System integrators who build machine-tending and packing cells for small factories need a compact six-axis industrial arm. It is bolted to a table beside a machine tool, reaches in to swap workpieces, and at other times picks and assembles. It works two shifts a day among dust and coolant splashes. Cells are often rebuilt, so it must fit existing tables and grippers. It must hold its pose, and still know it, after a power cut. Fitters service it on site with hand tools. None of its own wiring may hang where a machine door can catch it. Drives and controller stand in a separate cabinet.

The maker builds industrial automation. It has machining, sheet-metal and assembly shops, and regular suppliers of mouldings, castings, forgings, extrusions, printed parts, coatings, electronics and transmission parts.

| Target | Value |
|---|---|
| Volume | 300 a year |
| Payload | 10 kg (100 N), centred up to 40 mm ahead of the tool face and 50 mm off its axis |
| Reach, base axis to wrist centre | 740 mm |
| Repeatability | ±0.05 mm |
| Speed | first three axes 200°/s, wrist axes 350°/s |
| Base turn | at least ±150° |
| Access | last 300 mm, hand straight, through a 200 mm round opening |
| Base on table | at most 260 × 380 mm, with connectors |
| Mass | at most 50 kg, for two people to lift |
| Protection | IP54 |
| Cabinet supply | 220 V, 2.2 kVA |
| Table | four M12 on a 184 mm square about the base axis; two 8 mm dowels 66 mm ahead of it, 202 mm apart |
| Tool face | ISO 9409-1-40-4-M6 |
| Tool services | 12 wires and two 4 mm air tubes, inside as far as the elbow |
| Runaway of the first three axes | stopped mechanically; only replaceable stops damaged |

**Design reasoning**

**1. What each axis must hold**

I call the axes J1 to J6 from the base. J2 stands 50 mm ahead of J1 and 400 mm up. The upper arm is 340 mm long, the J4 axis lies 40 mm above J3, and the wrist centre is 348 mm along it. Reach is 50 + 340 + √(40² + 348²) = 740 mm. The tool face lies 90 mm beyond the wrist centre.

With the arm level, the load's lever is about 826 mm from J2, 486 mm from J3 and √(130² + 50²) = 139 mm from the wrist centre. The links' own share is an estimate, to be tested.

| Axis | Static need, N m | Rated / peak, N m | Top speed | Motor rpm |
|---|---|---|---|---|
| J1 | none, axis upright | 153 / 395 | 300°/s | 5330 |
| J2 | 83 + 57 for links | 178 / 433 | 240°/s | 4800 |
| J3 | 49 + 15 | 82 / 178 | 300°/s | 5000 |
| J4 | 14 + 1 | 20 / 56 | 400°/s | 6880 |
| J5 | 14 + 1 | 20 / 51 | 400°/s | 6880 |
| J6 | 100 N × 0.05 m = 5 | 10 / 23 | 600°/s | 5000 |

The motor on J2 could give 2.39 × 100 × 36/30 × 0.72 = 206 N m; I rate the axis at 178. The 750 and 400 W motors may turn 6000 rpm, the small ones 7000. J4 and J5 therefore have little speed in reserve.

**2. Gears without play**

At 830 mm, one arc minute of play moves the tool 0.24 mm. That rules out ordinary planetary gears against ±0.05 mm. All six axes get strain-wave gears, with crossed-roller output bearings. J1 and J4 have hollow units, because the cables run up their middles.

**3. Forks, with gears on one side and cables on the other**

A link bolted to one side of its neighbour needs fewer bearings, but its cables must pass through the gear or round the outside. I make J2, J3 and J5 forks. The gear enters through the near cheek. A hollow support in the far cheek carries the cables through bores of 58, 40 and 23 mm.

The gear's crossed rollers locate each joint. The far ball bearing floats on a journal 0.01 to 0.03 mm under size, so two bearings hardly fight over one axis.

**4. Motors beside their gears**

A motor directly behind the J2 gear would end 86 + 121 = 207 mm from the middle plane. On J5 it would end 56 + 93 = 149 mm out, and the access opening allows 100. Toothed belts fold J1 to J5 back. The shoulder ends 121 mm from the middle, the forearm 70.5 mm. J6 is driven directly, as its motor fits inside the wrist.

The J1 motor stands partly in a box behind the column, 99.7 mm from the axis, which leaves the hollow gear free for cables. Each belt's motor plate slides 2 mm either way to set tension.

**5. A flat gear for J5**

The forearm has no width for a cased unit of this torque. I build the joint round a size 20 component set 14 mm long, in a turned C45 housing with a preloaded 40 × 51 × 5 mm crossed-roller bearing. Rims on the housing and the input cover centre the circular spline.

**6. Centring, clocking and torque kept apart**

A turned bush centres each fork gear's output. A diamond dowel sets only its angle, so it does not fight the bush. Screw friction carries torque: J2's eight M10 screws on a 62 mm circle each need 433 / (8 × 0.031 × 0.15) = 11.6 kN of clamp. J5's eight M4 work hardest: 51 / (8 × 0.012 × 0.15) = 3.5 kN each puts 157 MPa on the A356 under their heads, so these seats must be worked out, or get hard washers.

**7. Stops that give way first**

J1 has a soft S355 pin, 16 mm thick, that meets a steel block. At the drive's peak it sees 395 / 0.095 = 4.2 kN on a 27.5 mm lever, or 284 MPa, and stays straight. The stretched arm carries an estimated 175 J at top speed, which the pin should absorb by bending. A motor still driving adds up to 395 × 0.0175 = 7 J a degree, so pin, slot and seat must be worked out for both.

J2, J3 and J5 have hardened pins and blocks of soft aluminium. J2's block bears 433 / 0.056 / (11 × 9) = 78 MPa, J3's 67 MPa.

**8. Hollow links at 300 a year**

Die casting would need steel tools, and could not form these closed, undercut hollows. Milling from solid cannot reach them either. Base, shoulder, upper arm, elbow, forearm and wrist are cored sand castings in A356, with walls mostly 5 mm. They ask for 1 to 2° of draft, 2 mm of stock on most machined faces and up to 5.5 mm on drafted end faces. Each hub's centring bore and support-bearing seat are cut from one side, so they line up.

**9. Sealing and wiring**

Lip seals close the turning joints, with sealed ball bearings on the forks' far sides. O-rings close the fork gears and supports. Cast covers lie on closed-cell foam, squeezed from 1.5 to 1 mm against steel rings; rubber would bend them between screws. The base's two flat plates take rubber.

Leads are clamped or tied on both sides of each joint they cross, with slack between. They are loose cores in greased sleeves, which can twist. All the arm's own leads run inside it, where no machine door can catch them. Motor brakes are to hold the pose as long as the belts are whole: J2's needs (83 + 57) / 120 = 1.2 N m, to be confirmed with its supplier. Two lithium cells keep the encoders' turn counts, for about 2 × 2.4 Ah / 0.3 mA = 16 000 h. If a belt snaps or is taken off, the arm or its load drops, so J2 to J5 each need a brake on the gear's input shaft, which must also close by itself when a belt snaps in motion. That adds mass, width to be checked against the access opening, and length to the elbow, as the pulley fills the end of J4's hollow shaft. The tool's wires and air end on the elbow's rear cover.

**Making**

- Links and covers: sand cast, then milled.
- Supports, input covers, bushes, J5 housing and hub, J6 motor flange, cable tubes, J1 pin, tool flange and wrist ring: turned, and drilled where needed.
- Pulleys: turned 6061, then grooved.
- Motor plates, bottom plate, connector plate, J1 block and buffers: laser cut, then machined where needed.
- Cable clamps: laser cut and bent.
- Gaskets: cut from foam and rubber sheet.
- Battery board: etched FR4, fitted with its components.
- Bought: motors, strain-wave gears, belts, bearings, seals, connectors, cells and fasteners.

**Assembly and service**

1. Press seals, bushes and the J2 and J3 dowels into the bare hubs, so that no press load crosses these gears' rollers.
2. Join shoulder and J1 gear, lower them onto the base and screw up from below. Fit motor and belt.
3. Lower the upper arm into the shoulder. Fit the J2 gear from the near side, then bearing and support from the far side, then motor and belt.
4. Join elbow, J4 gear and forearm. Fit them into the upper arm the same way, then add the J4 motor and belt.
5. Fit the wrist, the J5 drive, then the J6 drive, ring and tool flange.
6. Thread and clamp the harness, connect the earths and master the axes, then close the covers, which hide the forks' gauge holes.

For service, the covers open onto the drives of J2 to J5 and the loom above the base. The J6 drive comes out at the front. The J1 drive is reached only from below, with the arm off its table, which is a drawback on site. I would ask the buyer whether two fitters may lift it off for this, as a hatch in the base's side would weaken the casting. The cells come out with the connector plate.

**Check against the brief**

| Target | Verdict |
|---|---|
| 300 a year | Processes suit it; not costed |
| 10 kg payload | Static torque met on all axes by estimate; J1's bearing must also take J2's 433 N m peak as tilt, J4's most of J3's 178 N m, and J5's thin one J4's 56 N m, all to be confirmed |
| Reach | Met, 740 mm |
| Repeatability | To be tested |
| Speed | Geared for 240°/s at the slowest main axis and 400°/s at the wrist; to be tested with the load |
| Base turn | Met, ±170° |
| Access | Met as drawn, under 165 mm across at any roll; to be checked again with J5's added brake |
| Base on table | 226 × 338 mm with the arm's own connectors; to be checked with the cabinet's plug on, which has 42 mm left: if it needs more, the connector must be sunk into the base |
| Mass | Estimated at 38 kg without the added brakes; the first arm may weigh a few more; to be weighed |
| IP54 | To be tested |
| 220 V, 2.2 kVA | To be tested; motor ratings total 2250 W, so all six cannot run at full rating together, and the cabinet must cap their sum |
| Table | Met: four 13.5 mm holes on a 184 mm square, two 8 mm dowel holes 66 mm ahead and 202 mm apart |
| Tool face | Met: four M6 on 40 mm, a 6 mm dowel hole, a 25 mm recess; the front 6 mm of the tool flange are turned down to the standard's 50 mm, as the 57 mm collar that covers the gap before the J6 seal is 7 mm too wide for tools that centre on the rim |
| Tool services | Met, with a 12-pole socket and two 4 mm unions; beyond the elbow the tool's own lines run outside |
| Runaway | J1 to be worked out with its motor driving, then tested; J2 and J3 missed at full speed, as they crush their blocks and end link on link; both need longer and harder blocks, with pin seats to match, sized for the energy at full speed with the motor still driving, which costs some swing; missed too where the folded forearm strikes first |
| Two-shift life | Harness to be tested; gears, belts and bearings to be worked out for the cell's cycle |

Other weak spots:

- J5's small block sees 155 MPa at the drive's peak and would crush; it too needs a harder one.
- J4 and J6 have no mechanical stop. A runaway J4 would twist its leads apart, so it needs one, or a turn limit in the cabinet that cuts its drive.
- The folded forearm can reach the shoulder, base or table, so the controller must keep it clear. In a runaway it may fail to, and stops on single axes can prevent that only by taking useful swing: would the buyer accept damaged links there?
- J6 needs a gear with a 70 mm flange, to be agreed with its supplier.

I have not yet drawn the added brakes or the harder blocks with their pin seats in the model that follows. Both hold up its release, the brakes above all, since a falling arm can injure a fitter.

design.py (build123d, millimetres) builds the pieces and their assembly, and ends with product, the parts list, where each made piece names the folder of its shop programs. Part 1 of 5:

FILE: design.py
"""A compact six-axis industrial arm for 10 kg, with a reach of 740 mm."""

from functools import cache
from math import acos, atan2, ceil, cos, degrees, pi, radians, sin, sqrt, tan
from types import SimpleNamespace as Sizes
from typing import NamedTuple

from build123d import *


def polar(r, angle, u=0, v=0):
    return u + r * cos(radians(angle)), v + r * sin(radians(angle))


def circle_of(d, count, start=0, centre=(0, 0)):
    return [polar(d / 2, start + 360 * k / count, *centre) for k in range(count)]


def both(spots):
    return [(way * u, v) for u, v in spots for way in (1, -1)]


# ---------------------------------------------------------------- Axes
J2_AT = (50, 400)  # forward of J1, and above the floor
UPPER_ARM, ELBOW_OFFSET, FOREARM, HAND = 340, 40, 348, 90  # J2 to J3, J3 to J4, along J4 to J5, J5 to the flange face
LEAN, RISE = 16, 8
J3_AT, J5_AT = polar(UPPER_ARM, 90 + LEAN), (FOREARM, 0)  # on the upper arm, and on the forearm
RANGES = {"J1": (-170, 170), "J2": (LEAN - 95, LEAN + 130), "J3": (-200, 60), "J4": (-185, 185), "J5": (-120, 120), "J6": (-360, 360)}
ZEROS = {"J2": LEAN, "J3": RISE - LEAN, "J5": 0}
# N m rated, N m peak and degrees a second. The motors give 2.39, 1.27, 0.48 and 0.32 N m, and for a short time three times that and 6000 rpm (the 40 frames 7000); belt and reducer pass 72 %.
# J4's sealed hollow shaft also drags 0.25 N m, which leaves (0.48 x 40 / 31 - 0.25) x 80 x 0.72 = 21 N m. The reducers' own ratings cap these figures: 24 / 51 N m on J5, 11 / 23 on J6.
RATINGS = {"J1": (153, 395, 300), "J2": (178, 433, 240), "J3": (82, 178, 300), "J4": (20, 56, 400), "J5": (20, 51, 400), "J6": (10, 23, 600)}
# The controller brakes ahead of its limits. Past them J1 bends a soft steel pin, and in a fork a hardened pin crushes a buffer; either is changed after a crash.
OVERRUN = 1  # degrees from the end of a range to the buffer

# ---------------------------------------------------------------- Shop sizes
# All screws are class 12.9 and go in with thread locker, which also seals the tapped through holes and the heads in the wrist ring; the faces of the reducers get liquid gasket
WALL, COVER_WALL, STOCK, DRAFT = 5, 3.5, 2, 2  # cast walls, machining stock, draft in degrees
END_STOCK = 4
FIT, PRESS, LEAD = 0.04, 0.02, 0.5  # play taken off a pilot, interference of a pressed pin, lead-in chamfer
GASKET_SHEET, GASKET = 1, 0.8  # a plate's rubber gasket as cut, and as squeezed by 1 N m on its M4 screws
FOAM_SHEET, SEAM_GAP = 1.5, 1  # a cast cover has long runs of rim without a screw, so its gasket is closed-cell foam: 0.3 N on a mm of rim squeezes it by a third, and bends the cover by 0.02
LIMITER = {3: (3.2, 5), 4: (4.2, 6)}  # a steel ring in the foam round each screw sets that gap: bore and outside
SEAL_LIP, SEAL_RIM = 0.25, 0.1  # how far a shaft seal presses into its shaft, and into its bore
CORNER_SEAT = 1.4  # an O-ring lies in a chamfer of so many cords, which squeezes it by 18 % and is filled to 80 %
PITCH = {3: 0.5, 4: 0.7, 5: 0.8, 6: 1, 8: 1.25, 10: 1.5}
CLEAR = {3: 3.4, 4: 4.5, 5: 5.5, 6: 6.6, 8: 9, 10: 11, 12: 13.5}
HEAD = {3: 5.5, 4: 7, 5: 8.5, 6: 10, 8: 13, 10: 16}  # ISO 4762
WASHER = {4: (4.3, 9, 0.8), 5: (5.3, 10, 1), 6: (6.4, 12, 1.6)}  # ISO 7089
KEY = {8: (3, 1.2), 14: (5, 2), 16: (5, 2), 19: (6, 2.5), 25: (4, 1.5), 45: (6, 2)}  # shaft: the key's width, and how far it stands proud. DIN 6885, but smaller on the two hollow shafts
KEY_PLAY = 0.01
# A dowel beside a pilot is a diamond pin: its head bears on two narrow lands, which hold the angle and leave the centring to the pilot. The press tool sets the lands along the bolt circle.
DIAMOND = Sizes(land=0.2, flank=30, tight=PRESS, play=FIT)  # a land's width in diameters, the flanks' angle, the shank's interference and the head's play
DOWEL_ROOM = 0.5  # is left at one end of a dowel, so that the faces close
# On a solid shaft a screw in its end clamps the hub against a shoulder, so that friction carries the peak torque and the key never knocks: thread, screw length, the washer's diameter and thickness
SHAFT_END = {8: (3, 10, 12, 2.2), 14: (5, 12, 20, 3.5), 16: (5, 12, 20, 3.5), 19: (6, 16, 25, 4)}
DRAW = 0.5  # a clamped hub or ring stands so far past the end of its seat
SNAP_RINGS = {21: (21.6, 1.5, 1), 32: (32.8, 1.75, 1.2), 42: (43.2, 2.3, 1.5), 51: (52.2, 2.3, 1.5), 40: (38.8, 2.3, 1.5)}  # a bearing's seat: the bottom of the groove, the ring's width and thickness
SNAP_PLAY = 0.1  # the groove is so much wider than its ring
SUNK_HEAD = 2.24  # ISO 10642, in diameters
BUTTON_HEAD = (1.9, 0.55)  # ISO 7380, across and high in diameters: the bottom plate's screws, whose heads must stay clear of the table
SLIDE = 2  # a motor plate slides so far each way: it is pulled by a spring balance, and locked with the belt on
ZERO_PIN, ZERO_PLUG, ZERO_DEPTH = 4, 5, 5  # a fork is mastered by a gauge pin through support and cheek into the hub; a set screw plugs its hole
ZERO_SLOTS = {"J1": 6, "J4": 4, "J6": 3}  # the other joints by a gauge blade in two slots on the far side

# ---------------------------------------------------------------- AC servo motors with brake and absolute encoder
MOTOR_750 = Sizes(watts=750, rpm=6000, frame=80, corner=7, pilot=70, circle=90, m=6, flange=10, stator=68, brake=32, encoder=21, shaft=19, out=35, plate=6, spacer=14.5, grams=(1500, 560, 520, 120))
MOTOR_400 = Sizes(watts=400, rpm=6000, frame=60, corner=5, pilot=50, circle=70, m=5, flange=7, stator=62, brake=28, encoder=20, shaft=14, out=30, plate=5, spacer=0, grams=(800, 270, 300, 90))
MOTOR_100 = Sizes(watts=100, rpm=7000, frame=40, corner=5, pilot=30, circle=46, m=4, flange=6, stator=48, brake=27, encoder=18, shaft=8, out=25, plate=4, spacer=0, grams=(270, 80, 140, 50))
MOTOR_150 = Sizes(**vars(MOTOR_100) | {"watts": 150, "stator": 60, "grams": (350, 100, 140, 50)})
MOTORS = MOTOR_750, MOTOR_400, MOTOR_150, MOTOR_100
MOTOR_SPIGOT, MOTOR_SHOULDER, SIDE_PLUG = 2.5, 3, 6  # height of the pilot and of the shaft's shoulder; how far the small motors' plugs stand out

# ---------------------------------------------------------------- Toothed belts
# The grooves are those of HTD 5M and 3M: radius of the root, depth, angle of the flanks, radius of the tips. A belt has 1.5 of side play between flared flanges.
HTD5 = Sizes(pitch=5, cord=0.57, root=1.6, depth=2.2, flank=6, tip=0.48, width=12, back=1.7, toothed=13.5, flange=2, rim=3, flare=0.6, set_screw=4)
HTD3 = Sizes(pitch=3, cord=0.38, root=0.9, depth=1.3, flank=15, tip=0.3, width=6, back=1.2, toothed=7.5, flange=1.8, rim=2, flare=0.4, set_screw=3)


def belt_stage(belt, driver, driven, length, level):
    """Teeth of the two pulleys, the belt's length, and where the teeth begin along their axes."""
    free, step = length - belt.pitch * (driver + driven) / 2, belt.pitch * (driven - driver) / pi
    return Sizes(belt=belt, driver=driver, driven=driven, length=length, level=level, centres=(free + sqrt(free**2 - 2 * step**2)) / 4)


# ---------------------------------------------------------------- Joints
BEARINGS = {"6814": (70, 90, 10, 135), "6810": (50, 65, 7, 52), "6806": (30, 42, 7, 24), "6905": (25, 42, 9, 42), "6804": (20, 32, 7, 18),
            "6900": (10, 22, 6, 10), "6801": (12, 21, 5, 6), "MR126": (6, 12, 4, 2), "4005": (40, 51, 5, 24)}  # bore, outside, width, grams. The last has crossed rollers
# J1 and J4 turn on hollow strain-wave units. Levels run along the axis; "seat" is the face on which the circular spline stands.
# A diamond dowel (diameter, length), pressed into the unit, clocks each side of them; its head stands in the casting.
J1 = Sizes(size=32, ratio=80, seat=158, body=114, neck=17, flange=140, height=42, bore=36, shaft=45, stub=20, grams=(1900, 1500, 700),
           fixed=(100, 16, 6), turning=(130, 12, 5), dowels=((6, 14), (4, 10)), deck=10, cord=1.5, seal=(155, 10), tube=Sizes(d=34, bore=30, length=68, flange=54, circle=46),
           motor=MOTOR_750, stage=belt_stage(HTD5, 30, 40, 375, 138.5), plate_level=137, plate_m=6)
J4 = Sizes(size=17, ratio=80, seat=79, body=62, neck=16, flange=80, height=30, bore=19, shaft=25, stub=22, grams=(400, 330, 170),
           fixed=(52, 6, 4), turning=(73, 8, 3), dowels=((4, 10), (3, 10)), deck=8, cord=1, seal=(90, 5), tube=Sizes(d=18.4, bore=16, length=56, flange=35, circle=27),
           motor=MOTOR_150, stage=belt_stage(HTD3, 31, 40, 222, 58), plate_level=44, plate_m=4)
TUBE_FLANGE, SHAFT_COLLAR = 3, 1.5  # the collar on a hollow input shaft stops its pulley so far from the seat
COVER_LUG, COVER_SCREW = 4.5, {3: 10, 4: 12}  # a cover's thickness under its screws, and their lengths
COVER_BOSS = 11  # round each of their threads in a link: slim enough to freeze with the wall that feeds it
# J2, J3 and J5 are forks: a strain-wave gear goes in through the near cheek, a hollow support through the far one.
# Levels are distances from the arm's middle plane. Bolt circles are (diameter, count, thread, screw length).
# The gear's crossed rollers locate the joint. The support bearing is tight in the hub, with retaining compound for when it runs warm, and floats on the support's journal, which is "slip" under size.
# The hardened stop pin reaches into its groove by "bite".
# A headed bush, pressed home in a bore that is cut together with the support bearing's seat, centres the output, which slides onto its nose. A diamond dowel (diameter, length) clocks it.
# That is pressed into the bare hub, so that no press bears on the crossed rollers. J5's steel output hub takes two, end to end: one for the wrist, one for the flexspline.
# The wave generator comes on its shaft, which takes the belt's pull in two ball bearings. The one in the input cover also takes its thrust, both ways:
# the outer ring lies between a lip and a snap ring, and the pulley's nose clamps the inner ring. The pilot bearing floats in the output.
BUSH_22 = Sizes(bore=15, d=22, length=16, head=26, head_high=4, reach=6, tight=0.05)  # reach: the nose, which enters the output; tight: the neck in the hub
BUSH_12 = Sizes(bore=8, d=12, length=10, head=15, head_high=3, reach=3, tight=0.04)
J2 = Sizes(size=32, ratio=100, hub=58.5, gap=60.5, seat=70, flange=138, thick=11, pilot=113, body=112, spigot=90, face=36, output=80, inner=26, cast=24, shaft=16, grams=(2000, 600, 600),
           fixed=(125, 12, 6, 25), turning=(62, 8, 10, 25), bush=BUSH_22, dowel=(6, 14), seal=(125, 12), cord=1.5, bearing="6814", tight=0.025, slip=0.03, throat=84,
           cover=5, input_bearing="6905", pilot_bearing="6900", support=Sizes(flange=130, thick=11, pilot=92, bore=58, screws=(112, 6, 5, 20)),
           pin=12, pin_length=32, bite=10, pin_at=270, buffer=34, zero_at=90, motor=MOTOR_750, stage=belt_stage(HTD5, 30, 36, 440, 98), plate_level=76, plate_m=6)
J3 = Sizes(size=25, ratio=80, hub=58.5, gap=60.5, seat=68.5, flange=107, thick=8.5, pilot=86, body=85, spigot=67, face=38, output=63, inner=29, cast=27.5, shaft=14, grams=(920, 280, 300),
           fixed=(96, 10, 5, 20), turning=(42, 8, 8, 20), bush=BUSH_22, dowel=(4, 10), seal=(100, 9), cord=1, bearing="6810", tight=0.025, slip=0.03, throat=60,
           cover=4, input_bearing="6804", pilot_bearing="6900", support=Sizes(flange=102, thick=8.5, pilot=67, bore=40, screws=(84, 6, 5, 16)),
           pin=10, pin_length=26, bite=8, pin_at=90, buffer=22, zero_at=210, motor=MOTOR_400, stage=belt_stage(HTD5, 24, 30, 500, 92), plate_level=75, plate_m=5)
# No cased unit of 20 N m fits the wrist, so J5 is built up round a flat component set of size 20: circular spline 70 x 6, 14 long overall, flexspline bored 16.
# Its output bearing has preloaded crossed rollers, so the wrist has no play in any direction. Each ring is lightly pressed, with retaining compound, between a shoulder and a snap ring.
# A rim on the gear housing and one on the input cover centre the circular spline; each is bored together with that piece's bearing seat.
J5 = Sizes(size=20, ratio=80, hub=37, gap=38.5, seat=44.5, flange=70, thick=8, pilot=56, body=56, face=29, inner=25, cast=22, shaft=8, grams=(80, 40, 70),
           spline=6, length=14, boss=(16, 32, 7), cup_room=53, output_bearing="4005", rim=73, rim_high=2.8,
           fixed=(62, 12, 3, 16), turning=(24, 9, 4, 20), bush=BUSH_12, dowel=(4, 10), seal=(64, 5), cord=1, bearing="6806", tight=0.02, slip=0.01, throat=38,
           cover=3.3, input_bearing="6801", pilot_bearing="MR126", support=Sizes(flange=67, thick=5.5, pilot=44, bore=23, screws=(55, 6, 3, 10)),
           pin=5, pin_length=16, bite=4, pin_at=90, buffer=12, zero_at=270, motor=MOTOR_100, stage=belt_stage(HTD3, 31, 40, 375, 56.5), plate_level=38.5, plate_m=4)
GROOVE_PLAY = 1  # a stop groove is so much wider and deeper than its pin needs
SUPPORT_FLOAT, PILOT_FLOAT = 0.5, 1  # from a support bearing to the collar behind it, and from a pilot bearing to the bush
SPIGOT, INPUT_LIP, COLLAR = 2.5, 1.5, 1.2  # height of the spigot that centres an input cover; the lip behind its bearing; the collar and the nose that clamp the inner ring, over its bore
J6 = Sizes(size=17, ratio=50, motor_level=47, seat=53, front=68, face=79.5, flange=70, output=48, bore=14, fixed=(63, 8, 3, 35), turning=(41, 8, 3, 12), dowel=(3, 10, 135),
           seal=(56, 4), cord=1, grams=(270, 130, 70), motor=MOTOR_100)

# The dowel of a fork's output stands between two screws, near the rim; on J5 it takes the first of the flexspline's nine holes
for fork in (J2, J3):
    fork.output_screws, fork.dowel_at = circle_of(*fork.turning[:2]), polar(fork.output / 2 - fork.dowel[0], 180 / fork.turning[1])
J5.dowel_at, *J5.output_screws = circle_of(*J5.turning[:2])

CHEEK_TILT = 3
J1.motor_at = (-J1.stage.centres, 0)
J2.motor_at = polar(J2.stage.centres, 260, *J2_AT)
J3.motor_at = polar(J3.stage.centres, 270 + CHEEK_TILT, *J3_AT)
J4.motor_at = polar(J4.stage.centres, 274, 0, ELBOW_OFFSET)
J5.motor_at = (FOREARM - J5.stage.centres, 0)
# The screws that hold each motor plate, from the motor's axis and clear of the belt, and the direction of its slots
J1.plate_screws, J1.slots = both([(26, 52), (26, -52)]), 0
J2.plate_screws, J2.slots = [(-51, -20), (-51, 40), (46, 48)], 80
J3.plate_screws, J3.slots = [(-31, 39), (27, 42), (2, -42)], 90 + CHEEK_TILT
J4.plate_screws, J4.slots = [(28, -13), (28, 13), (33, 0)], 90
J5.plate_screws, J5.slots = [(-37, -11), (-37, 11), (31, -11), (31, 11)], 0

# ---------------------------------------------------------------- Base
FOOT, FOOT_CORNER, FOOT_HEIGHT = 226, 21, 16
COLUMN_FOOT, COLUMN_TOP, BASE_HEIGHT = 224, 218, 194
BOX_BACK, BOX_WIDTH, BOX_BOTTOM, BOX_TOP, BOX_CORNER = 186, 156, 9, 203, 14
FOOT_BLEND, BOX_BLEND = 6, 12  # where the column meets the foot, and the rear box
FOOT_SIDE_HOLES = both([(18, 8)])  # tapped M8, in both side edges
BOX_SIDE_HOLES = [(-129, 67), (-129, 89)]  # tapped M4, in the near side of the rear box
FOOT_BOLTS, FOOT_DOWELS = both([(92, 92), (92, -92)]), [(66, 101), (66, -101)]  # M12 bolts and 8 mm dowels
HATCH, HATCH_WIDTH, HATCH_BACK = 176, 128, 172  # the opening underneath
FLOOR_PLATE, FLOOR_PLATE_WIDTH, FLOOR_SHEET = 200, 152, 4
FLOOR_SCREWS = [polar(94, a) for a in range(-130, 131, 26)] + [(x, y) for x in (-98, -134, -170) for y in (70, -70)] + [(-177.5, y) for y in (-36, 0, 36)]  # 43 apart at most
PANEL, PANEL_Z, PANEL_SHEET, PANEL_RIM = (128, 168), 104, 8, 11  # the connector plate on the back
PANEL_WINDOW = (PANEL[0] - 2 * PANEL_RIM, PANEL[1] - 2 * PANEL_RIM - 6)
PANEL_SCREWS = both([(58.5, PANEL_Z + z) for z in (-76, 0, 76)])
# Stretched out with 10 kg at top speed, the arm and the J1 drive carry 175 J. The stop pin takes that by bending 33 degrees, at 307 N m and 12 kN, which puts 150 MPa on its seat; the drive's peak of 4.2 kN leaves it straight.
# Its upper end is set in the shoulder with retaining compound. Its free length hangs in a slot, which reaches "swing" degrees to each side, and dips into the base's groove by "bite".
J1_PIN = Sizes(d=16, radius=95, seated=40, free=30, bite=5, slot=20, swing=11, boss=30, groove=18, groove_depth=6.5)
J1_PIN_ROOT = BASE_HEIGHT - J1_PIN.bite + J1_PIN.free
J1_BLOCK = Sizes(ends=[(-87, 0), (-113, 0)], width=12, head=18, thick=12, m=5, screw=12, sunk=6.5)  # the steel stop across the groove, which the pin meets 1.6 degrees past the range
TOP_PLATE, WELL = 12, (146, 158, 166)  # the reducer's deck hangs in a well: its bore, and its outside at the deck and under the top plate
BASE_CLAMP, BASE_CLAMP_LEVEL, BASE_EARTH, BASE_EARTH_LEVEL = (66, 0), 108, (17, 65), 144  # under the deck
DECK_DRAINS = [polar(67, a) for a in (40, 110, 250, 320)]  # they also hold the casting on the mill
BELT_WAY, BELT_WAY_TOP = 9, 153.5  # a channel under the deck for each strand of the belt
J1_DECK_SCREWS = [p for k, p in enumerate(circle_of(*J1.fixed[:2], 180 / J1.fixed[1])) if k not in (6, 9)]  # all round, but for the two over the strands


def arc(x, z, radius, start, end, edge, full):
    """Outline rows along an arc. A row is x, z, the outline's heading there, how far the rounded edge reaches in, and how full it is (0.7 an ellipse, 2 nearly square)."""
    steps = ceil((end - start) / 75)
    return [(*polar(radius, a, x, z), a + 90, edge, full) for a in (start + (end - start) * k / steps for k in range(steps + 1))]


# ---------------------------------------------------------------- Shoulder, about J1 at the floor
SHOULDER_HALF, SHOULDER_FOOT, SHOULDER_SEAM = 121, 195.5, 94
SHOULDER_ROWS = [(121, 190, 90, 110, 0.72), (108, 285, 92, 56, 1.15), *arc(*J2_AT, 85, -18, 120, 38, 1.9), (*polar(85, 164, *J2_AT), 254, 28, 2.1),
                 (-49, 340, 255, 20, 2.4), (-73, 281, 245, 34, 1.75), (-121, 190, 270, 110, 0.72), (0, 70, 0, 110, 0.72)]
SCOOP_AT, SCOOP = (-97, 340), (120, 102)  # in the cheeks' backs, where the upper arm's cheeks end when it lies back: across at the gap and at the seam
SADDLE = [(150, 232, 1), (72, 316, 22), (6, 317.5, 50), (-150, 250, 1), (-150, 520, 1), (150, 520, 1)]  # the floor of the fork: x, z, corner radius
SHOULDER_SWEEP = 252  # the circle that the shoulder's foot needs
SHOULDER_FLOOR, SHOULDER_LEDGE, SHOULDER_THROAT = 211, 212, 104
SHOULDER_COVER_SCREWS = [(88, 262, 3), (112, 350), (-14, 456, -1.3), (-35, 384), (-62, 280), (-40, 205)]  # near these places of the seam
SHOULDER_CLAMP, SHOULDER_EARTH = (26, 322), (-14, 322)

# ---------------------------------------------------------------- Upper arm, about J2
HUB, FORK_FLOOR = 138, 192
NECK_ROWS = [*arc(0, 0, HUB / 2, 203, 405, 4, 2), (-10, 125, 108, 24, 1.3), (-22, 195, 91, 16, 1.4), (-85, 240, 180, 16, 1.4), (-147, 195, 272, 16, 1.4), (-107, 76, 293, 16, 1.5)]
CHEEK_HALF, CHEEK_SEAM = 119, 92
CHEEK_ROWS = [*arc(0, 0, 66, -3, 183, 27, 1.9), (-58, -125, 272, 25, 1.9), *arc(0, -192, 56, 182, 358, 27, 1.8), (58, -125, 88, 25, 1.9)]  # about J3, along the cheek
FORK_SLOPE = Sizes(x=-42, angle=50, corner=24)  # the front of the fork's floor falls away, so that the forearm rolls clear of it with J3 on its buffer
CHEEK_GAP = [(*polar(100, -FORK_SLOPE.angle, FORK_SLOPE.x, FORK_FLOOR), 1), (20, 420, 1), (-190, 420, 1), (-190, FORK_FLOOR, 1), (FORK_SLOPE.x, FORK_FLOOR, FORK_SLOPE.corner)]
FORK_BLEND = 16  # from the fork's floor into each cheek
CHEEK_COVER_SCREWS = both([(60, -46), (55, -125), (53, -193)])
CHEEK_CLAMP, CHEEK_EARTH = (8, -92), (32, -110)

# ---------------------------------------------------------------- Elbow, about J3, x along J4
ELBOW_HALF, ELBOW_BOSS, ELBOW_NOSE, ELBOW_SEAM = 55, 108, 103, 56
ELBOW_ROWS = [(-44, -56, 0, 14, 1.5), (53, -56, 0, 12, 1.8), (74, -35, 88, 12, 1.8), (74, 4, 96, 14, 1.5), (10, 58, 180, 16, 1.2), (-44, 44, 205, 22, 1.2), (-78, -8, 270, 28, 1)]
ELBOW_TUBE = [(-84, 0, 0), (-84, 44, 22), (25, 51, 300), (ELBOW_NOSE + 5, 48, 0), (ELBOW_NOSE + 5, 0, 0)]  # x, radius about J4, corner radius
ELBOW_COVER_SCREWS = both([(46, -46), (27, 76)])
PULLEY_WAY = 43  # through the J4 deck
ELBOW_TIE, ELBOW_TIE_LEVEL, ELBOW_EARTH, ELBOW_EARTH_LEVEL = (33, ELBOW_OFFSET), 4, (-33, ELBOW_OFFSET), 50
# The tool's lines leave the elbow's cover through an angled plug and two swivel elbows, which sweep a radius of 123 where the fork's floor leaves 134
USER_PORT, AIR_PORTS = (0, 29), both([(10, 50)])

# ---------------------------------------------------------------- Forearm, about J4 above J3
FOREARM_ROOT, FOREARM_COLLAR, FOREARM_SEAM = 104.5, 88, 48
FOREARM_HALF, FOREARM_NOSE = 70.5, 43.5
FOREARM_ROWS = [(134, -46, 0, 7, 1), (190, -47, 0, 8, 1), (262, -FOREARM_NOSE, 0, 4, 1), *arc(*J5_AT, FOREARM_NOSE, -90, 90, 3, 1),
                (262, FOREARM_NOSE, 180, 4, 1), (190, 45, 180, 6, 1), (134, 46, 180, 7, 1), (112, 24, 270, 6, 1), (112, -24, 270, 6, 1)]
FOREARM_COVER_ROWS = [(140, -39, 0, 18, 0.85), *arc(*J5_AT, FOREARM_NOSE - 2, -90, 90, 16, 1.3), (140, 39, 180, 18, 0.85), (118, 17, 270, 18, 0.85), (118, -17, 270, 18, 0.85)]
FOREARM_COVER_SCREWS = [(x, z) for x in (140, 230, 312) for z in (39, -39)]
BELT_ROOMS, BELT_ROOM_WALL = (32, 48), 2.5  # pockets in the cover over the J5 motor's shaft and over the driven pulley, and the wall that they leave
FOREARM_TIES = [("Tie for 4 leads", 144, -8), ("Tie for 2 leads", 298, FOREARM_SEAM)]  # x and level
FOREARM_EARTH, FOREARM_RIB = (152, -25), (164, -44)  # on the first tie's rib, and where this meets the wall
# The J6 motor's leads plug into the loom under the far cover. The two plugs are of different series, so that neither enters the other's socket: size, and the place of the screw
J6_PLUGS = {"power": Sizes(size=(28, 10, 9), at=(268, 16)), "encoder": Sizes(size=(22, 8, 6), at=(268, -16))}
J6_PLUGS_AT, J6_PLUGS_LEVEL, J6_PLUG_EAR = [plug.at for plug in J6_PLUGS.values()], 46, 10  # the ear reaches from a plug's middle to its screw
DRIVE_CHEEK = 8  # the near cheek is solid and so thick, as it takes the wrist's side loads alone
DRIVE_CHEEK_REACH = 92  # back from J5. The motor plate's wall ends a wall's thickness short of it, so that the core stands between them
WRIST_GAP = [(FOREARM - 82, -56, 1), (FOREARM - 56, 0, 40), (FOREARM - 82, 56, 1), (FOREARM + 60, 56, 1), (FOREARM + 60, -56, 1)]

# ---------------------------------------------------------------- Wrist, about its centre
WRIST_BARREL, WRIST_FRONT = 74, 69.5
WRIST_BODY = [(-57, 0, 0), (-54, 23, 14), (-36, 40, 24), (30, 40, 200), (WRIST_FRONT + 5, 38.5, 0), (WRIST_FRONT + 5, 0, 0)]
WRIST_THROAT, WRIST_TIE = 56, -4  # the way for the J6 motor; where its leads are tied to it
RING, RING_FRONT = 71, 82
TOOL_FLANGE, TOOL_HUB = 57, 52
TOOL_CIRCLE, TOOL_THREAD, TOOL_DOWEL, TOOL_RECESS, TOOL_RIM = 40, 6, 6, (25, 6), (50, 6)  # the threads, dowel hole, recess and rim of ISO 9409-1-40-4-M6; the last two are across and deep

# ---------------------------------------------------------------- Electrics
MAIN_PLUG_AT, MAIN_PLUG, MAIN_PLUG_HOLES, MAIN_CUTOUT = (31, 100), (43, 114, 29), (32, 103), (35, 86)  # heavy-duty housing size 16B
PANEL_USER_PORT, PANEL_AIR_PORTS = (-12, 47), [(-38, 39), (-38, 57)]
EARTH_STUD, EARTH_LUG = (31, 166), Sizes(sheet=0.8, reach=8, barrel=10, washer=0.5, seat=14, bared=0.3)
PORT_THREADS = {"user": (16, 1.5), "air": (10, 1)}
BOARD_PLUGS = (7, -13, 11)  # the cells' plugs to each side and below the middle, the output above it
BOARD_AT, BOARD, BOARD_HOLES, BOARD_SHEET, SPACER = (-24, 150), (48, 44), (40, 36), 1.6, 7
CELL, CELL_LENGTH, CELL_PITCH, CELLS_AT = 14.5, 50, 15.5, (-23, 94)
CLAMP, CLAMP_SHEET, CLAMP_WIDTH, CLAMP_FOOT, CLAMP_LEVEL = (31, CELL + 2), 1, 12, 12, 78  # a saddle over the two cells: inside width and height
# A loom lies in a clamp two leads deep, 13 high in base and shoulder and 10.5 in the upper arm. The saddle is so high inside that the loom squeezes both pads by a third.
LOOM_CLAMPS = {"base": "Tall saddle clamp", "shoulder": "Tall saddle clamp", "upper arm": "Upper arm saddle clamp"}
SADDLES = {"Saddle clamp": CLAMP[1], "Tall saddle clamp": 21, "Upper arm saddle clamp": 18.5}
TIES = {"Tie for 2 leads": Sizes(wide=11.5, high=5.5, band=2.5, eye=12, m=3), "Tie for 4 leads": Sizes(wide=14, high=14, band=2.5, eye=12, m=3),
        "Elbow tie": Sizes(wide=18, high=21, band=4.8, eye=16, m=4)}  # the loop as drawn tight, and from its middle to its screw
CELL_PAD, LOOM_PAD, LOOM_PAD_SQUEEZED = 3, 6, 4  # sponge strips: one over the cells, which squeeze it to 2, and one on each side of a loom
CLAMP_SCREWS = both([(CLAMP[0] / 2 + 8, 0)])

ON_UPPER_ARM = Pos(J2_AT[0], 0, J2_AT[1])
CHEEK = Pos(J3_AT[0], 0, J3_AT[1]) * Rot(0, -CHEEK_TILT, 0)
ON_ELBOW = ON_UPPER_ARM * Pos(J3_AT[0], 0, J3_AT[1]) * Rot(0, -RISE, 0)
ON_FOREARM = ON_ELBOW * Pos(0, 0, ELBOW_OFFSET)
ON_WRIST = ON_FOREARM * Pos(FOREARM, 0, 0)


# ================================================================ Faces and features
# A feature is worked from one of six sides. Its spots are given in the piece's other two axes, its levels outward along that side.
NEAR, FAR, UP, DOWN, FRONT, BACK = "-Y", "+Y", "+Z", "-Z", "+X", "-X"
WAYS = {NEAR: (0, -1, 0), FAR: (0, 1, 0), UP: (0, 0, 1), DOWN: (0, 0, -1), FRONT: (1, 0, 0), BACK: (-1, 0, 0)}
ORIGIN = [(0, 0)]


def point(side, spot, level):
    u, v = spot
    return Vector(*{"X": (0, u, v), "Y": (u, 0, v), "Z": (u, v, 0)}[side[1]]) + Vector(WAYS[side]) * level


def plane(side, spot=(0, 0), level=0):
    return Plane(point(side, spot, level), x_dir=(0, 1, 0) if side[1] == "X" else (1, 0, 0), z_dir=WAYS[side])


def at(side, spots, level):
    return [plane(side, spot, level).location for spot in spots]


def shifted(spots, centre):
    return [(centre[0] + u, centre[1] + v) for u, v in spots]


def eased(outline):
    """An outline of points (radius, z) or (radius, z, chamfer), with its chamfers drawn."""
    points = []
    for before, (r, z, *size), after in zip(outline[-1:] + outline[:-1], outline, outline[1:] + outline[:1]):
        steps = [(Vector(other[:2]) - Vector(r, z)).normalized() * size[0] for other in (before, after)] if size else [Vector()]
        points += [(r + step.X, z + step.Y) for step in steps]
    return points


def turned(outline):
    """A solid of revolution about z."""
    with BuildPart() as part:
        with BuildSketch(Plane.XZ):
            Polygon(*eased(outline), align=None)
        revolve(axis=Axis.Z)
    return part.part


def boss(side, spot, d, low, high, draft=0):
    top = d / 2 - (high - low) * tan(radians(draft))
    return plane(side, spot).location * turned([(0, low), (d / 2, low), (top, high), (0, high)])


def slab(side, first, second, low, high, corner=0):
    """A block between two corners and two levels."""
    middle, size = [(a + b) / 2 for a, b in zip(first, second)], [abs(a - b) for a, b in zip(first, second)]
    with BuildPart() as part:
        with BuildSketch(plane(side, middle, low)):
            RectangleRounded(*size, corner) if corner else Rectangle(*size)
        extrude(amount=high - low)
    return part.part


def bar(side, first, second, d, low, high, draft=0):
    """A block with round ends, from one spot to another."""
    flat = plane(side, level=low)
    a, b = (flat.to_local_coords(point(side, spot, low)) for spot in (first, second))
    with BuildPart() as part:
        with BuildSketch(flat):
            SlotCenterPoint((a + b) / 2, b, d)
        extrude(amount=high - low, taper=draft)
    return part.part


class Seat(NamedTuple):
    """A round pocket, bore or spot face. open: the hole that is there already. fit: it is finished to H7, and gets a lead-in.
    in_line: it is finished from the opposite side, together with the bore that it must line up with. lead: the chamfer, larger where an O-ring lies in it. island: a boss that is left in its middle."""

    name: str
    side: str
    spots: list
    d: float
    top: float
    floor: float
    open: float = 0
    fit: bool = False
    in_line: bool = False
    lead: float = LEAD
    island: float = 0

    def solids(self):
        r = self.d / 2
        mouth = [(r, self.top - self.lead), (r + self.lead + 0.2, self.top + 0.2)] if self.fit else [(r, self.top)]
        tool = turned([(self.island / 2, self.floor), (r, self.floor), *mouth, (self.island / 2, mouth[-1][1])])
        return [place * tool for place in at(self.side, self.spots, 0)]


class Land(NamedTuple):
    """A flat between two corners. corner: the radius of a pocket's corners; without one the cutter runs out lengthwise, or crosswise. cored: a window that is cast under size."""

    name: str
    side: str
    first: tuple
    second: tuple
    top: float
    floor: float
    corner: float = 0
    crosswise: bool = False
    cored: bool = False

    def solids(self):
        return [slab(self.side, self.first, self.second, self.floor, self.top, self.corner)]


class Holes(NamedTuple):
    """Holes of kind "drill", "tap" or "ream". Under a blind thread or dowel the drill goes on."""

    name: str
    side: str
    spots: list
    d: float
    top: float
    floor: float
    kind: str = "drill"
    blind: bool = False
    pitch: float = None

    @property
    def lead(self):
        return self.pitch or PITCH[self.d]

    @property
    def drill(self):
        return round(self.d - self.lead, 2) if self.kind == "tap" else round(self.d - 0.2 * (self.kind == "ream"), 1)

    @property
    def drilled_to(self):
        return self.floor - self.blind * (2 * self.lead if self.kind == "tap" else 1)

    def solids(self):
        r, core = self.d / 2, self.drill / 2
        end = [(0, self.drilled_to - core * tan(radians(20))), (core, self.drilled_to), (core, self.floor)] if self.blind else [(0, self.floor)]
        tool = turned([*end, (r, self.floor), (r, self.top), (0, self.top)])
        return [place * tool for place in at(self.side, self.spots, 0)]


class Sinks(NamedTuple):
    """Countersinks of 90 degrees, d across at the top."""

    name: str
    side: str
    spots: list
    d: float
    top: float

    def solids(self):
        r = self.d / 2
        tool = turned([(0, self.top - r), (r + 0.2, self.top + 0.2), (0, self.top + 0.2)])
        return [place * tool for place in at(self.side, self.spots, 0)]


class Notches(NamedTuple):
    """Straight slots, each from its first spot to its second."""

    name: str
    side: str
    runs: list
    d: float
    top: float
    floor: float

    def solids(self):
        return [bar(self.side, *run, self.d, self.floor, self.top) for run in self.runs]


class Track(NamedTuple):
    """The curved groove in which a stop pin runs or bends, from one angle to another."""

    name: str
    side: str
    radius: float
    angles: tuple
    d: float
    top: float
    floor: float

    @property
    def spots(self):
        return [polar(self.radius, a) for a in (self.angles[0], sum(self.angles) / 2, self.angles[1])]

    def solids(self):
        flat = plane(self.side, level=self.floor)
        with BuildPart() as part:
            with BuildSketch(flat):
                SlotArc(Edge.make_three_point_arc(*(flat.to_local_coords(point(self.side, spot, self.floor)) for spot in self.spots)), self.d)
            extrude(amount=self.top - self.floor)
        return part.solids()


class RingGroove(NamedTuple):
    """A snap ring's groove about the origin, in a bore or on a shaft of diameter d."""

    name: str
    side: str
    d: float
    bottom: float
    top: float
    floor: float

    def solids(self):
        mouth = self.d / 2 + (-0.2 if self.bottom > self.d else 0.2)
        return [plane(self.side).location * turned([(mouth, self.floor), (self.bottom / 2, self.floor), (self.bottom / 2, self.top), (mouth, self.top)])]


def ring_groove(side, seat, level):
    """For the ring that lies on a bearing's face at a level."""
    bottom, _, thick = SNAP_RINGS[seat]
    return RingGroove("snap ring groove", side, seat, bottom, level + thick + SNAP_PLAY, level)


class Grooves(NamedTuple):
    """The tooth grooves of a pulley: a round root, opening flanks and rounded tips."""

    name: str
    side: str
    belt: Sizes
    teeth: int
    top: float
    floor: float

    def flank(self, inside=0):
        """One side of the groove that lies along +x, or a line so far inside it: the bottom, the root's end, the tip's start and its end."""
        belt, r = self.belt, pulley_radius(self.belt, self.teeth)
        along, across = Vector(polar(1, belt.flank)), Vector(polar(1, belt.flank + 90))
        centre = Vector(r - belt.depth + belt.root, 0)
        beside = centre + across * (belt.root + belt.tip)
        run = sqrt(beside.dot(along) ** 2 + (r - belt.tip + 0.02) ** 2 - beside.length**2) - beside.dot(along)
        tip, start = beside + along * run, centre + across * (belt.root - inside)
        return centre - Vector(belt.root - inside, 0), start, start + along * run, tip + tip.normalized() * (belt.tip + inside)

    def solids(self):
        bottom, root_end, tip_start, tip_end = self.flank()
        with BuildPart() as groove:
            with BuildSketch(Plane.XY.offset(self.floor)):
                with BuildLine():
                    RadiusArc(bottom, root_end, self.belt.root)
                    Line(root_end, tip_start)
                    RadiusArc(tip_start, tip_end, -self.belt.tip)
                    Polyline(tip_end, tip_end + Vector(1, 0), (tip_end.X + 1, 0))
                    mirror(about=Plane.XZ)
                make_face()
            extrude(amount=self.top - self.floor, dir=(0, 0, 1))
        return [place * groove.part for place in PolarLocations(0, self.teeth)]


def machined(blank, features):
    with BuildPart() as part:
        add(blank)
        for feature in features:
            add(feature.solids(), mode=Mode.SUBTRACT)
    return part.part


# ================================================================ Sculpted bodies
def spans(rows, insets, y):
    """The closed outline through the rows, moved inward and laid at y, as cubic spans."""
    nodes = [(Vector(x, y, z) + Vector(-sin(radians(h)), 0, cos(radians(h))) * inset, Vector(cos(radians(h)), 0, sin(radians(h)))) for (x, z, h, *_), inset in zip(rows, insets)]
    out = []
    for (a, u), (b, v) in zip(nodes, nodes[1:] + nodes[:1]):
        handle = (b - a).length / 3 / cos(radians(u.get_angle(v)) / 4) ** 2
        out.append([a, a + u * handle, b - v * handle, b])
    return out


def pillow(rows, half, wall=0, start=0):
    """A body with the rows' outline at y = start, which rises with draft and rounds over into a flat at y = half.
    From start = 0 it has both halves. With a wall it is the room inside."""
    top = half - wall
    lean = wall + (top - start) * tan(radians(DRAFT))
    nets = [spans(rows, [wall] * len(rows), start), spans(rows, [lean] * len(rows), top), spans(rows, [max(row[3], lean + 1) for row in rows], top)]
    fullness = [(a[4], a[4], b[4], b[4]) for a, b in zip(rows, rows[1:] + rows[:1])]
    faces = [Face.make_bezier_surface([net[k] for net in nets], [[1] * 4, list(full), [1] * 4]) for k, full in enumerate(fullness)]
    rim, crown = (Face(Wire([Edge.make_bezier(*span) for span in net])) for net in (nets[0], nets[2]))
    faces.append(crown)
    return Solid(Shell(faces + ([rim] if start else [face.mirror(Plane.XZ) for face in faces])))


def spindle(rows, wall=0):
    """A body of revolution about x, from rows (x, radius, corner radius). With a wall it is the room inside, open at the front."""
    points = [(x + wall * (k < 2), r and r - wall) for k, (x, r, _) in enumerate(rows)]
    with BuildPart() as part:
        with BuildSketch() as outline:
            Polygon(*points, align=None)
            for spot, (_, _, corner) in zip(points, rows):
                if corner:
                    fillet(outline.vertices().sort_by_distance((*spot, 0))[0], corner - wall)
        revolve(axis=Axis.X)
    return part.part


def upright(rows):
    """The same about z."""
    return Rot(0, -90, 0) * spindle(rows)


def fork_gap(outline, half, corner, wall=0):
    """The room between two cheeks, from rows (x, z, corner radius). With a wall it takes in the metal round it."""
    with BuildPart() as part:
        with BuildSketch(Plane.XZ) as sketch:
            Polygon(*[row[:2] for row in outline], align=None)
            for x, z, radius in outline:
                if radius > 1:
                    fillet(sketch.vertices().sort_by_distance((x, z, 0))[0], radius)
            if wall:
                offset(amount=wall, kind=Kind.INTERSECTION)
        extrude(amount=half + wall, both=True)
        fillet(part.edges().filter_by(Axis.Y, reverse=True), corner + wall)
    return part.part


def outward(body, side, level):
    """What lies beyond a level."""
    return body & slab(side, (-900, -900), (900, 900), level, 900)


def drawn_end(side, level, half):
    """All that lies short of an end face, with stock on it that slopes away from the parting at y = 0."""
    with BuildPart() as part:
        with BuildSketch(Plane((0, 0, 0), x_dir=WAYS[side], z_dir=Vector(WAYS[side]).cross(Vector(0, 1, 0)))):
            slope = tan(radians(1.05))
            ridge = level + 1.6 + half * slope
            Polygon((ridge, 0), (ridge - 200 * slope, 200), (level - 900, 200), (level - 900, -200), (ridge - 200 * slope, -200), align=None)
        extrude(amount=600, both=True)
    return part.part


def between(body, level):
    return body & slab(NEAR, (-900, -900), (900, 900), -level, level)


def rim_of(cover, side):
    return cover.faces().sort_by(Axis((0, 0, 0), WAYS[side]))[0]


def seam_screws(body, side, level, near, m, margin=3.8):
    """The screws of a cover: each stands just inside the seam's outline, nearest to a given spot, with its notch running outward.
    A third number sets it deeper, where the cover runs out flat, or further out, where the rim is narrow."""
    outline = rim_of(outward(body, side, level), side).outer_wire()
    middle, runs = outline.bounding_box().center(), []
    for u, v, *deeper in near:
        spot = u, v
        edge = outline.edges().sort_by_distance(point(side, spot, level))[0]
        on = edge.closest_points(point(side, spot, level))[0]
        out = edge.tangent_at(on).cross(Vector(WAYS[side]))
        out *= 1 if out.dot(on - middle) > 0 else -1
        runs.append([tuple(round(c, 1) for c, axis in zip(on + out * reach, "XYZ") if axis != side[1]) for reach in (-CLEAR[m] / 2 - margin - sum(deeper), m + 2)])
    return runs


# ================================================================ What the three forked joints share
def buffer_noses(joint, name, turn):
    """The two angles on the hub at which the stop pin meets a buffer."""
    low, high = (joint.pin_at - turn + end for end in RANGES[name])
    clear = OVERRUN + degrees(joint.pin / joint.support.screws[0])
    return low - clear, high + clear


def buffer_angle(joint):
    """From a buffer's nose to the centre of its round tail, which lies in the groove's end."""
    return degrees((2 * joint.buffer - joint.pin - GROOVE_PLAY) / joint.support.screws[0])


def groove_floor(joint):
    return joint.hub - joint.bite - GROOVE_PLAY


def stop_track(joint, name, turn=0):
    low, high = buffer_noses(joint, name, turn)
    return Track("stop groove", FAR, joint.support.screws[0] / 2, (low - buffer_angle(joint), high + buffer_angle(joint)), joint.pin + GROOVE_PLAY, joint.hub + 0.2, groove_floor(joint))


def pocket_floor(joint):
    """Round a cased unit's output the floor stands higher than the face that it is screwed to."""
    return joint.face + STOCK * (joint is not J5)


def hub_pocket(joint):
    """The cast hollow that the reducer's body reaches into."""
    return boss(NEAR, (0, 0), joint.body - 4, pocket_floor(joint) + STOCK, joint.hub + 8, -DRAFT)


def bearing_shoulder(joint):
    return joint.hub - LEAD - BEARINGS[joint.bearing][2]


def hub_room(room, joint, near_d, far_d):
    """The room in a hub, less the walls that carry the reducer's output and the support bearing."""
    under_screws = boss(NEAR, (0, 0), joint.turning[0] + HEAD[joint.turning[2]] + 6 if joint is J5 else joint.output + 4, joint.cast, 80)
    far_wall = min(bearing_shoulder(joint) - (2 if joint is J5 else 4), groove_floor(joint) - 3.5)
    room = room.cut(under_screws, boss(NEAR, (0, 0), near_d, joint.face - 4, 80), boss(FAR, (0, 0), far_d, far_wall, 80))
    return room.fuse(boss(FAR, (0, 0), joint.throat - 2 * STOCK, 15, joint.hub + 22, DRAFT / 2))


def hub_features(joint, name, turn=0):
    """The two fits that give the axis, the centring bore and the bearing seat, are both cut from the far side."""
    spots, m, floor, shoulder, (dowel, length) = joint.output_screws, joint.turning[2], pocket_floor(joint), bearing_shoulder(joint), joint.dowel
    bush, cased = joint.bush, [] if joint is J5 else [Seat("face for the reducer's output", NEAR, ORIGIN, joint.output + 1, floor, joint.face)]
    return [
        Seat("room for the reducer", NEAR, ORIGIN, joint.body + 2, joint.hub + 0.2, floor),
        Seat("seal bore", NEAR, ORIGIN, joint.seal[0], joint.hub, joint.hub - LEAD - joint.seal[1], joint.body + 2, True),
        *cased,
        Holes("output screws", NEAR, spots, CLEAR[m], joint.face + 0.2, joint.cast - 1),
        Holes("output dowel", NEAR, [joint.dowel_at], dowel, joint.face + 0.2, joint.face - length / 2 - DOWEL_ROOM if cased else joint.cast - 1, "ream", bool(cased)),
        Seat("throat", FAR, ORIGIN, joint.throat, joint.hub + 0.2, shoulder - 6, joint.throat - 7),
        Seat("bearing seat", FAR, ORIGIN, BEARINGS[joint.bearing][1] - joint.tight, joint.hub, shoulder, joint.throat, True),
        Holes("centring bore", FAR, ORIGIN, bush.d, 1 - joint.cast, -floor - STOCK - 0.5, "ream"),
        Seat("seat of the centring bush", FAR, ORIGIN, bush.head + 2, 1 - joint.cast, bush.length - bush.head_high - bush.reach - joint.face, bush.d),
        stop_track(joint, name, turn),
        Holes("mastering hole", FAR, [polar(joint.support.screws[0] / 2, joint.zero_at - turn + ZEROS[name])], ZERO_PIN, joint.hub + 0.2, joint.hub - ZERO_DEPTH, "ream", True),
        Seat("seats of the output screws", FAR, spots, HEAD[m] + 1.5, 1 - joint.cast, -joint.inner),
    ]

def cheek_room(room, joint, centre, pad):
    """The room in two cheeks, less the pads for the reducer and the support, with their cored holes."""
    room = room.cut(*(boss(side, centre, pad, joint.gap - 8, joint.seat + STOCK) for side in (NEAR, FAR)))
    return room.fuse(boss(NEAR, centre, joint.pilot - 2 * STOCK, joint.gap - 1, joint.seat + 4), boss(FAR, centre, joint.support.pilot - 2 * STOCK, joint.gap - 1, joint.seat + 4))


def pin_spot(joint, centre=(0, 0)):
    return polar(joint.support.screws[0] / 2, joint.pin_at, *centre)


def zero_spot(joint, centre=(0, 0)):
    return polar(joint.support.screws[0] / 2, joint.zero_at, *centre)


def plate_spots(joint):
    return shifted(joint.plate_screws, joint.motor_at)


def plate_wall(joint, first, second, window, thick=6):
    """The wall that carries a motor plate in a near cheek, with a window for the motor and a boss at each screw."""
    level, (low, high) = joint.plate_level, shifted(window, joint.motor_at)
    wall = slab(NEAR, first, second, level - 4 - thick, level - 4).cut(slab(NEAR, low, high, 0, level, 5))
    return wall.fuse(*(boss(NEAR, spot, 2 * joint.plate_m + 4, level - 15, level + STOCK) for spot in plate_spots(joint)))


def cheek_features(joint, centre, seam):
    support, m, o_ring = joint.support, joint.plate_m, CORNER_SEAT * joint.cord
    d, top = (joint.rim, joint.seat + STOCK) if joint is J5 else (joint.flange + 1, seam)
    return [
        Seat("seat of the reducer", NEAR, [centre], d, top, joint.seat, joint.pilot - 5, joint is J5, lead=0.3),  # on J5 an O-ring seals on its wall
        Seat("pilot bore of the reducer", NEAR, [centre], joint.pilot, joint.seat, joint.gap - 0.5, joint.pilot - 5, True, lead=0.3 if joint is J5 else o_ring),
        Holes("reducer screws", NEAR, circle_of(*joint.fixed[:2], centre=centre), joint.fixed[2], joint.seat + 0.2, joint.gap - 0.2, "tap"),
        Seat("seats of the motor plate", NEAR, plate_spots(joint), 2 * m + 6, joint.plate_level + STOCK + 1, joint.plate_level),
        Holes("motor plate screws", NEAR, plate_spots(joint), m, joint.plate_level + 0.2, joint.plate_level - {4: 8.5, 5: 11.5, 6: 10}[m], "tap", True),
        Seat("seat of the support", FAR, [centre], support.flange + 1, seam, joint.seat, support.pilot - 5),
        Seat("pilot bore of the support", FAR, [centre], support.pilot, joint.seat, joint.gap - 0.5, support.pilot - 5, True, in_line=True, lead=o_ring),
        Holes("support screws", FAR, circle_of(*support.screws[:2], centre=centre), support.screws[2], joint.seat + 0.2, joint.gap - 0.2, "tap"),
        Holes("stop pin", FAR, [pin_spot(joint, centre)], joint.pin, joint.seat + 0.2, joint.gap - 0.2, "ream"),
        Holes("mastering hole", FAR, [zero_spot(joint, centre)], ZERO_PIN, joint.seat + 0.2, joint.gap - 0.2, "ream"),
    ]


def earth_features(side, spot, level):
    return [Seat("bare seat of an earth lug", side, [spot], EARTH_LUG.seat, level + STOCK + 1, level), Holes("earth screw", side, [spot], 4, level + 0.2, level - 8, "tap", True)]


def clamp_pad(centre, earth, wall):
    rib = slab(FAR, *shifted([(-23, -3), (23, 3)], centre), wall, CLAMP_LEVEL + STOCK)
    return rib.fuse(*(boss(FAR, spot, 11, wall, CLAMP_LEVEL + STOCK) for spot in (*shifted(CLAMP_SCREWS, centre), earth)))


def clamp_features(centre, earth):
    return [
        Land("seat of the cable clamp", FAR, *shifted([(-32, -9), (32, 9)], centre), CLAMP_LEVEL + STOCK + 1, CLAMP_LEVEL, 5),
        Holes("cable clamp screws", FAR, shifted(CLAMP_SCREWS, centre), 4, CLAMP_LEVEL + 0.2, CLAMP_LEVEL - 8, "tap", True),
        *earth_features(FAR, earth, CLAMP_LEVEL),
    ]


def hat_dowel(joint, side, centre, level, output):
    """The hole in a casting for one of a hollow reducer's two dowels."""
    (d, length), circle = joint.dowels[output], (joint.turning if output else joint.fixed)[0]
    return Holes("reducer dowel", side, [polar(circle / 2, 0, *centre)], d, level + 0.2, level - length / 2 - DOWEL_ROOM, "ream", True)


def cover_bosses(sides, spots, low, high):
    return [boss(side, spot, COVER_BOSS, low, high) for side in sides for spot in spots]


def cover_threads(side, spots, m, seam):
    return Holes("cover screws", side, spots, m, seam + 0.2, seam - {3: 5.5, 4: 8}[m], "tap", True)


def softened(body, gap, radius):
    """A fork: the body less its gap, with the new edges rounded."""
    fork = body.cut(gap).solid()
    return fork.fillet(radius, new_edges(body, gap, combined=fork))


def blended(first, second, radius):
    """Two bodies as one, with a fillet where they meet."""
    body = first.fuse(second).solid()
    return body.fillet(radius, new_edges(first, second, combined=body))


# ================================================================ Base
BASE_PARTING = BOX_BOTTOM - STOCK
BASE_CLAMP_SCREWS = shifted([(v, u) for u, v in CLAMP_SCREWS], BASE_CLAMP)


def keyhole(d, width, back, low, high, draft=0):
    with BuildPart() as part:
        with BuildSketch(Plane.XY.offset(low)):
            Circle(d / 2)
            with Locations((-back / 2, 0)):
                RectangleRounded(back, width, 8)
        extrude(amount=high - low, taper=draft)
    return part.part


def rear_box(back, width, low, high, corner, edge):
    with BuildPart() as part:
        with BuildSketch(Plane.XY.offset(low)):
            with Locations((-(back + 40) / 2, 0)):
                RectangleRounded(back - 40, width, corner)
        extrude(amount=high - low, taper=DRAFT / 2)
        fillet(part.edges().group_by(Axis.Z)[-1], edge)
    return part.part


def window_corners(stock=0):
    return [(way * (PANEL_WINDOW[0] / 2 - stock), PANEL_Z + way * (PANEL_WINDOW[1] / 2 - stock)) for way in (-1, 1)]


def column_radius(z):
    return COLUMN_FOOT / 2 + (COLUMN_TOP / 2 - 0.4 - COLUMN_FOOT / 2) * (z - BASE_PARTING) / (BASE_HEIGHT + STOCK - BASE_PARTING)


def foot_blend(inset):
    """The fillet round the column, as far as the foot reaches."""
    r, top = column_radius(FOOT_HEIGHT), FOOT_HEIGHT + 2 * FOOT_BLEND
    with BuildPart() as part:
        with BuildSketch(Plane.XZ) as section:
            Polygon((0, FOOT_HEIGHT - 1), (r + 2 * FOOT_BLEND, FOOT_HEIGHT - 1), (r + 2 * FOOT_BLEND, FOOT_HEIGHT), (r, FOOT_HEIGHT), (column_radius(top), top), (0, top), align=None)
            fillet(section.vertices().sort_by_distance((r, FOOT_HEIGHT, 0))[0], FOOT_BLEND)
        revolve(axis=Axis.Z)
        with BuildSketch(Plane.XY.offset(FOOT_HEIGHT - 1)):
            RectangleRounded(FOOT - 2 * inset, FOOT - 2 * inset, FOOT_CORNER)
        extrude(amount=top, taper=DRAFT / 2, mode=Mode.INTERSECT)
    return part.part


@cache
def base_outside():
    with BuildPart() as part:
        with BuildSketch(Plane.XY.offset(BASE_PARTING)) as foot:
            RectangleRounded(FOOT, FOOT, FOOT_CORNER)
        extrude(amount=FOOT_HEIGHT - BASE_PARTING, taper=DRAFT)
        fillet(part.edges().group_by(Axis.Z)[-1], 0.6)
        extrude(foot.sketch, amount=-BASE_PARTING - STOCK, taper=DRAFT)
        relief = keyhole(FLOOR_PLATE - 2, FLOOR_PLATE_WIDTH + 6, BOX_BACK + 20, -STOCK - 1, BASE_PARTING, DRAFT)
        add(relief, mode=Mode.SUBTRACT)
        column = turned([(0, BASE_PARTING), *((column_radius(z), z) for z in (BASE_PARTING, BASE_HEIGHT + STOCK)), (0, BASE_HEIGHT + STOCK)])
        box = rear_box(BOX_BACK + 5.5, BOX_WIDTH, BASE_PARTING, BOX_TOP, BOX_CORNER, 7)
        body = column.fuse(box).cut(boss(UP, (0, 0), SHOULDER_SWEEP - 6, BASE_HEIGHT + STOCK, BOX_TOP + 1, -DRAFT)).solid()
        corners = [body.edges().sort_by_distance((*polar(COLUMN_TOP / 2, a), BASE_HEIGHT / 2))[0] for a in (135, 225)]
        add([body.fillet(BOX_BLEND, corners), foot_blend(1)])
    return part.part


@cache
def base_room():
    ceiling, flange, deck, step = BASE_HEIGHT - TOP_PLATE, BOX_BOTTOM + 8, J1.seat - J1.deck - STOCK, SHOULDER_SWEEP / 2 + WALL
    with BuildPart() as part:
        add(upright([(flange, 0, 0), (flange, COLUMN_FOOT / 2 - WALL, 4), (ceiling, COLUMN_TOP / 2 - WALL, 5), (ceiling, 0, 0)]))
        box = rear_box(BOX_BACK - 6, BOX_WIDTH - 2 * WALL, flange, BOX_TOP - WALL, BOX_CORNER - WALL, 4)
        add(box.cut(turned([(0, ceiling), (COLUMN_TOP / 2 - 4, ceiling), (COLUMN_TOP / 2 + 4, BASE_HEIGHT - 6), (step, BASE_HEIGHT - 6, 3), (step, BOX_TOP), (0, BOX_TOP)])))
        add(upright([(deck, 0, 0), (deck, WELL[1] / 2, 3), (ceiling, WELL[2] / 2, 5), (ceiling, WELL[2] / 2 + 9, 0), (BOX_TOP, WELL[2] / 2 + 9, 0), (BOX_TOP, 0, 0)]), mode=Mode.SUBTRACT)
        posts = [boss(UP, spot, 11, BASE_CLAMP_LEVEL - STOCK, deck + 1) for spot in BASE_CLAMP_SCREWS]
        add([*posts, bar(UP, *BASE_CLAMP_SCREWS, 6, BASE_CLAMP_LEVEL - STOCK, deck + 1), boss(UP, BASE_EARTH, 12, BASE_EARTH_LEVEL - STOCK, deck + 1)], mode=Mode.SUBTRACT)
        for way in (1, -1):  # ledges for the J1 motor plate
            add(slab(UP, (J1.motor_at[0] - 37, way * 43), (J1.motor_at[0] + 37, way * 90), J1.plate_level + 2, J1.plate_level + 10), mode=Mode.SUBTRACT)
        add([boss(UP, spot, 16, J1.plate_level - STOCK, J1.plate_level + 4) for spot in plate_spots(J1)], mode=Mode.SUBTRACT)
        add(boss(UP, (0, 0), WELL[0], J1.seat + 2 * STOCK, BASE_HEIGHT + 24, DRAFT / 2))
        add([boss(UP, (0, 0), 74, deck - 1, J1.seat + 5), boss(UP, J1.motor_at, 58, deck - 1, BELT_WAY_TOP)])  # the two pulleys
        big, small = (pulley_radius(J1.stage.belt, teeth) + 1 for teeth in (J1.stage.driven, J1.stage.driver))
        add([bar(UP, (-8, way * (big - 0.5)), (J1.motor_at[0], way * small), BELT_WAY, deck - 1, BELT_WAY_TOP) for way in (1, -1)])
        add(bar(UP, *J1_BLOCK.ends, J1_BLOCK.head + 8, BASE_HEIGHT - J1_BLOCK.thick - 8, BASE_HEIGHT), mode=Mode.SUBTRACT)
        add([boss(NEAR, spot, 11, BOX_WIDTH / 2 - 13, BOX_WIDTH / 2) for spot in BOX_SIDE_HOLES], mode=Mode.SUBTRACT)
        add([keyhole(HATCH, HATCH_WIDTH, HATCH_BACK, -20, flange + 1), slab(BACK, *window_corners(STOCK), BOX_BACK - 14, BOX_BACK + 10, 6)])
    return part.part
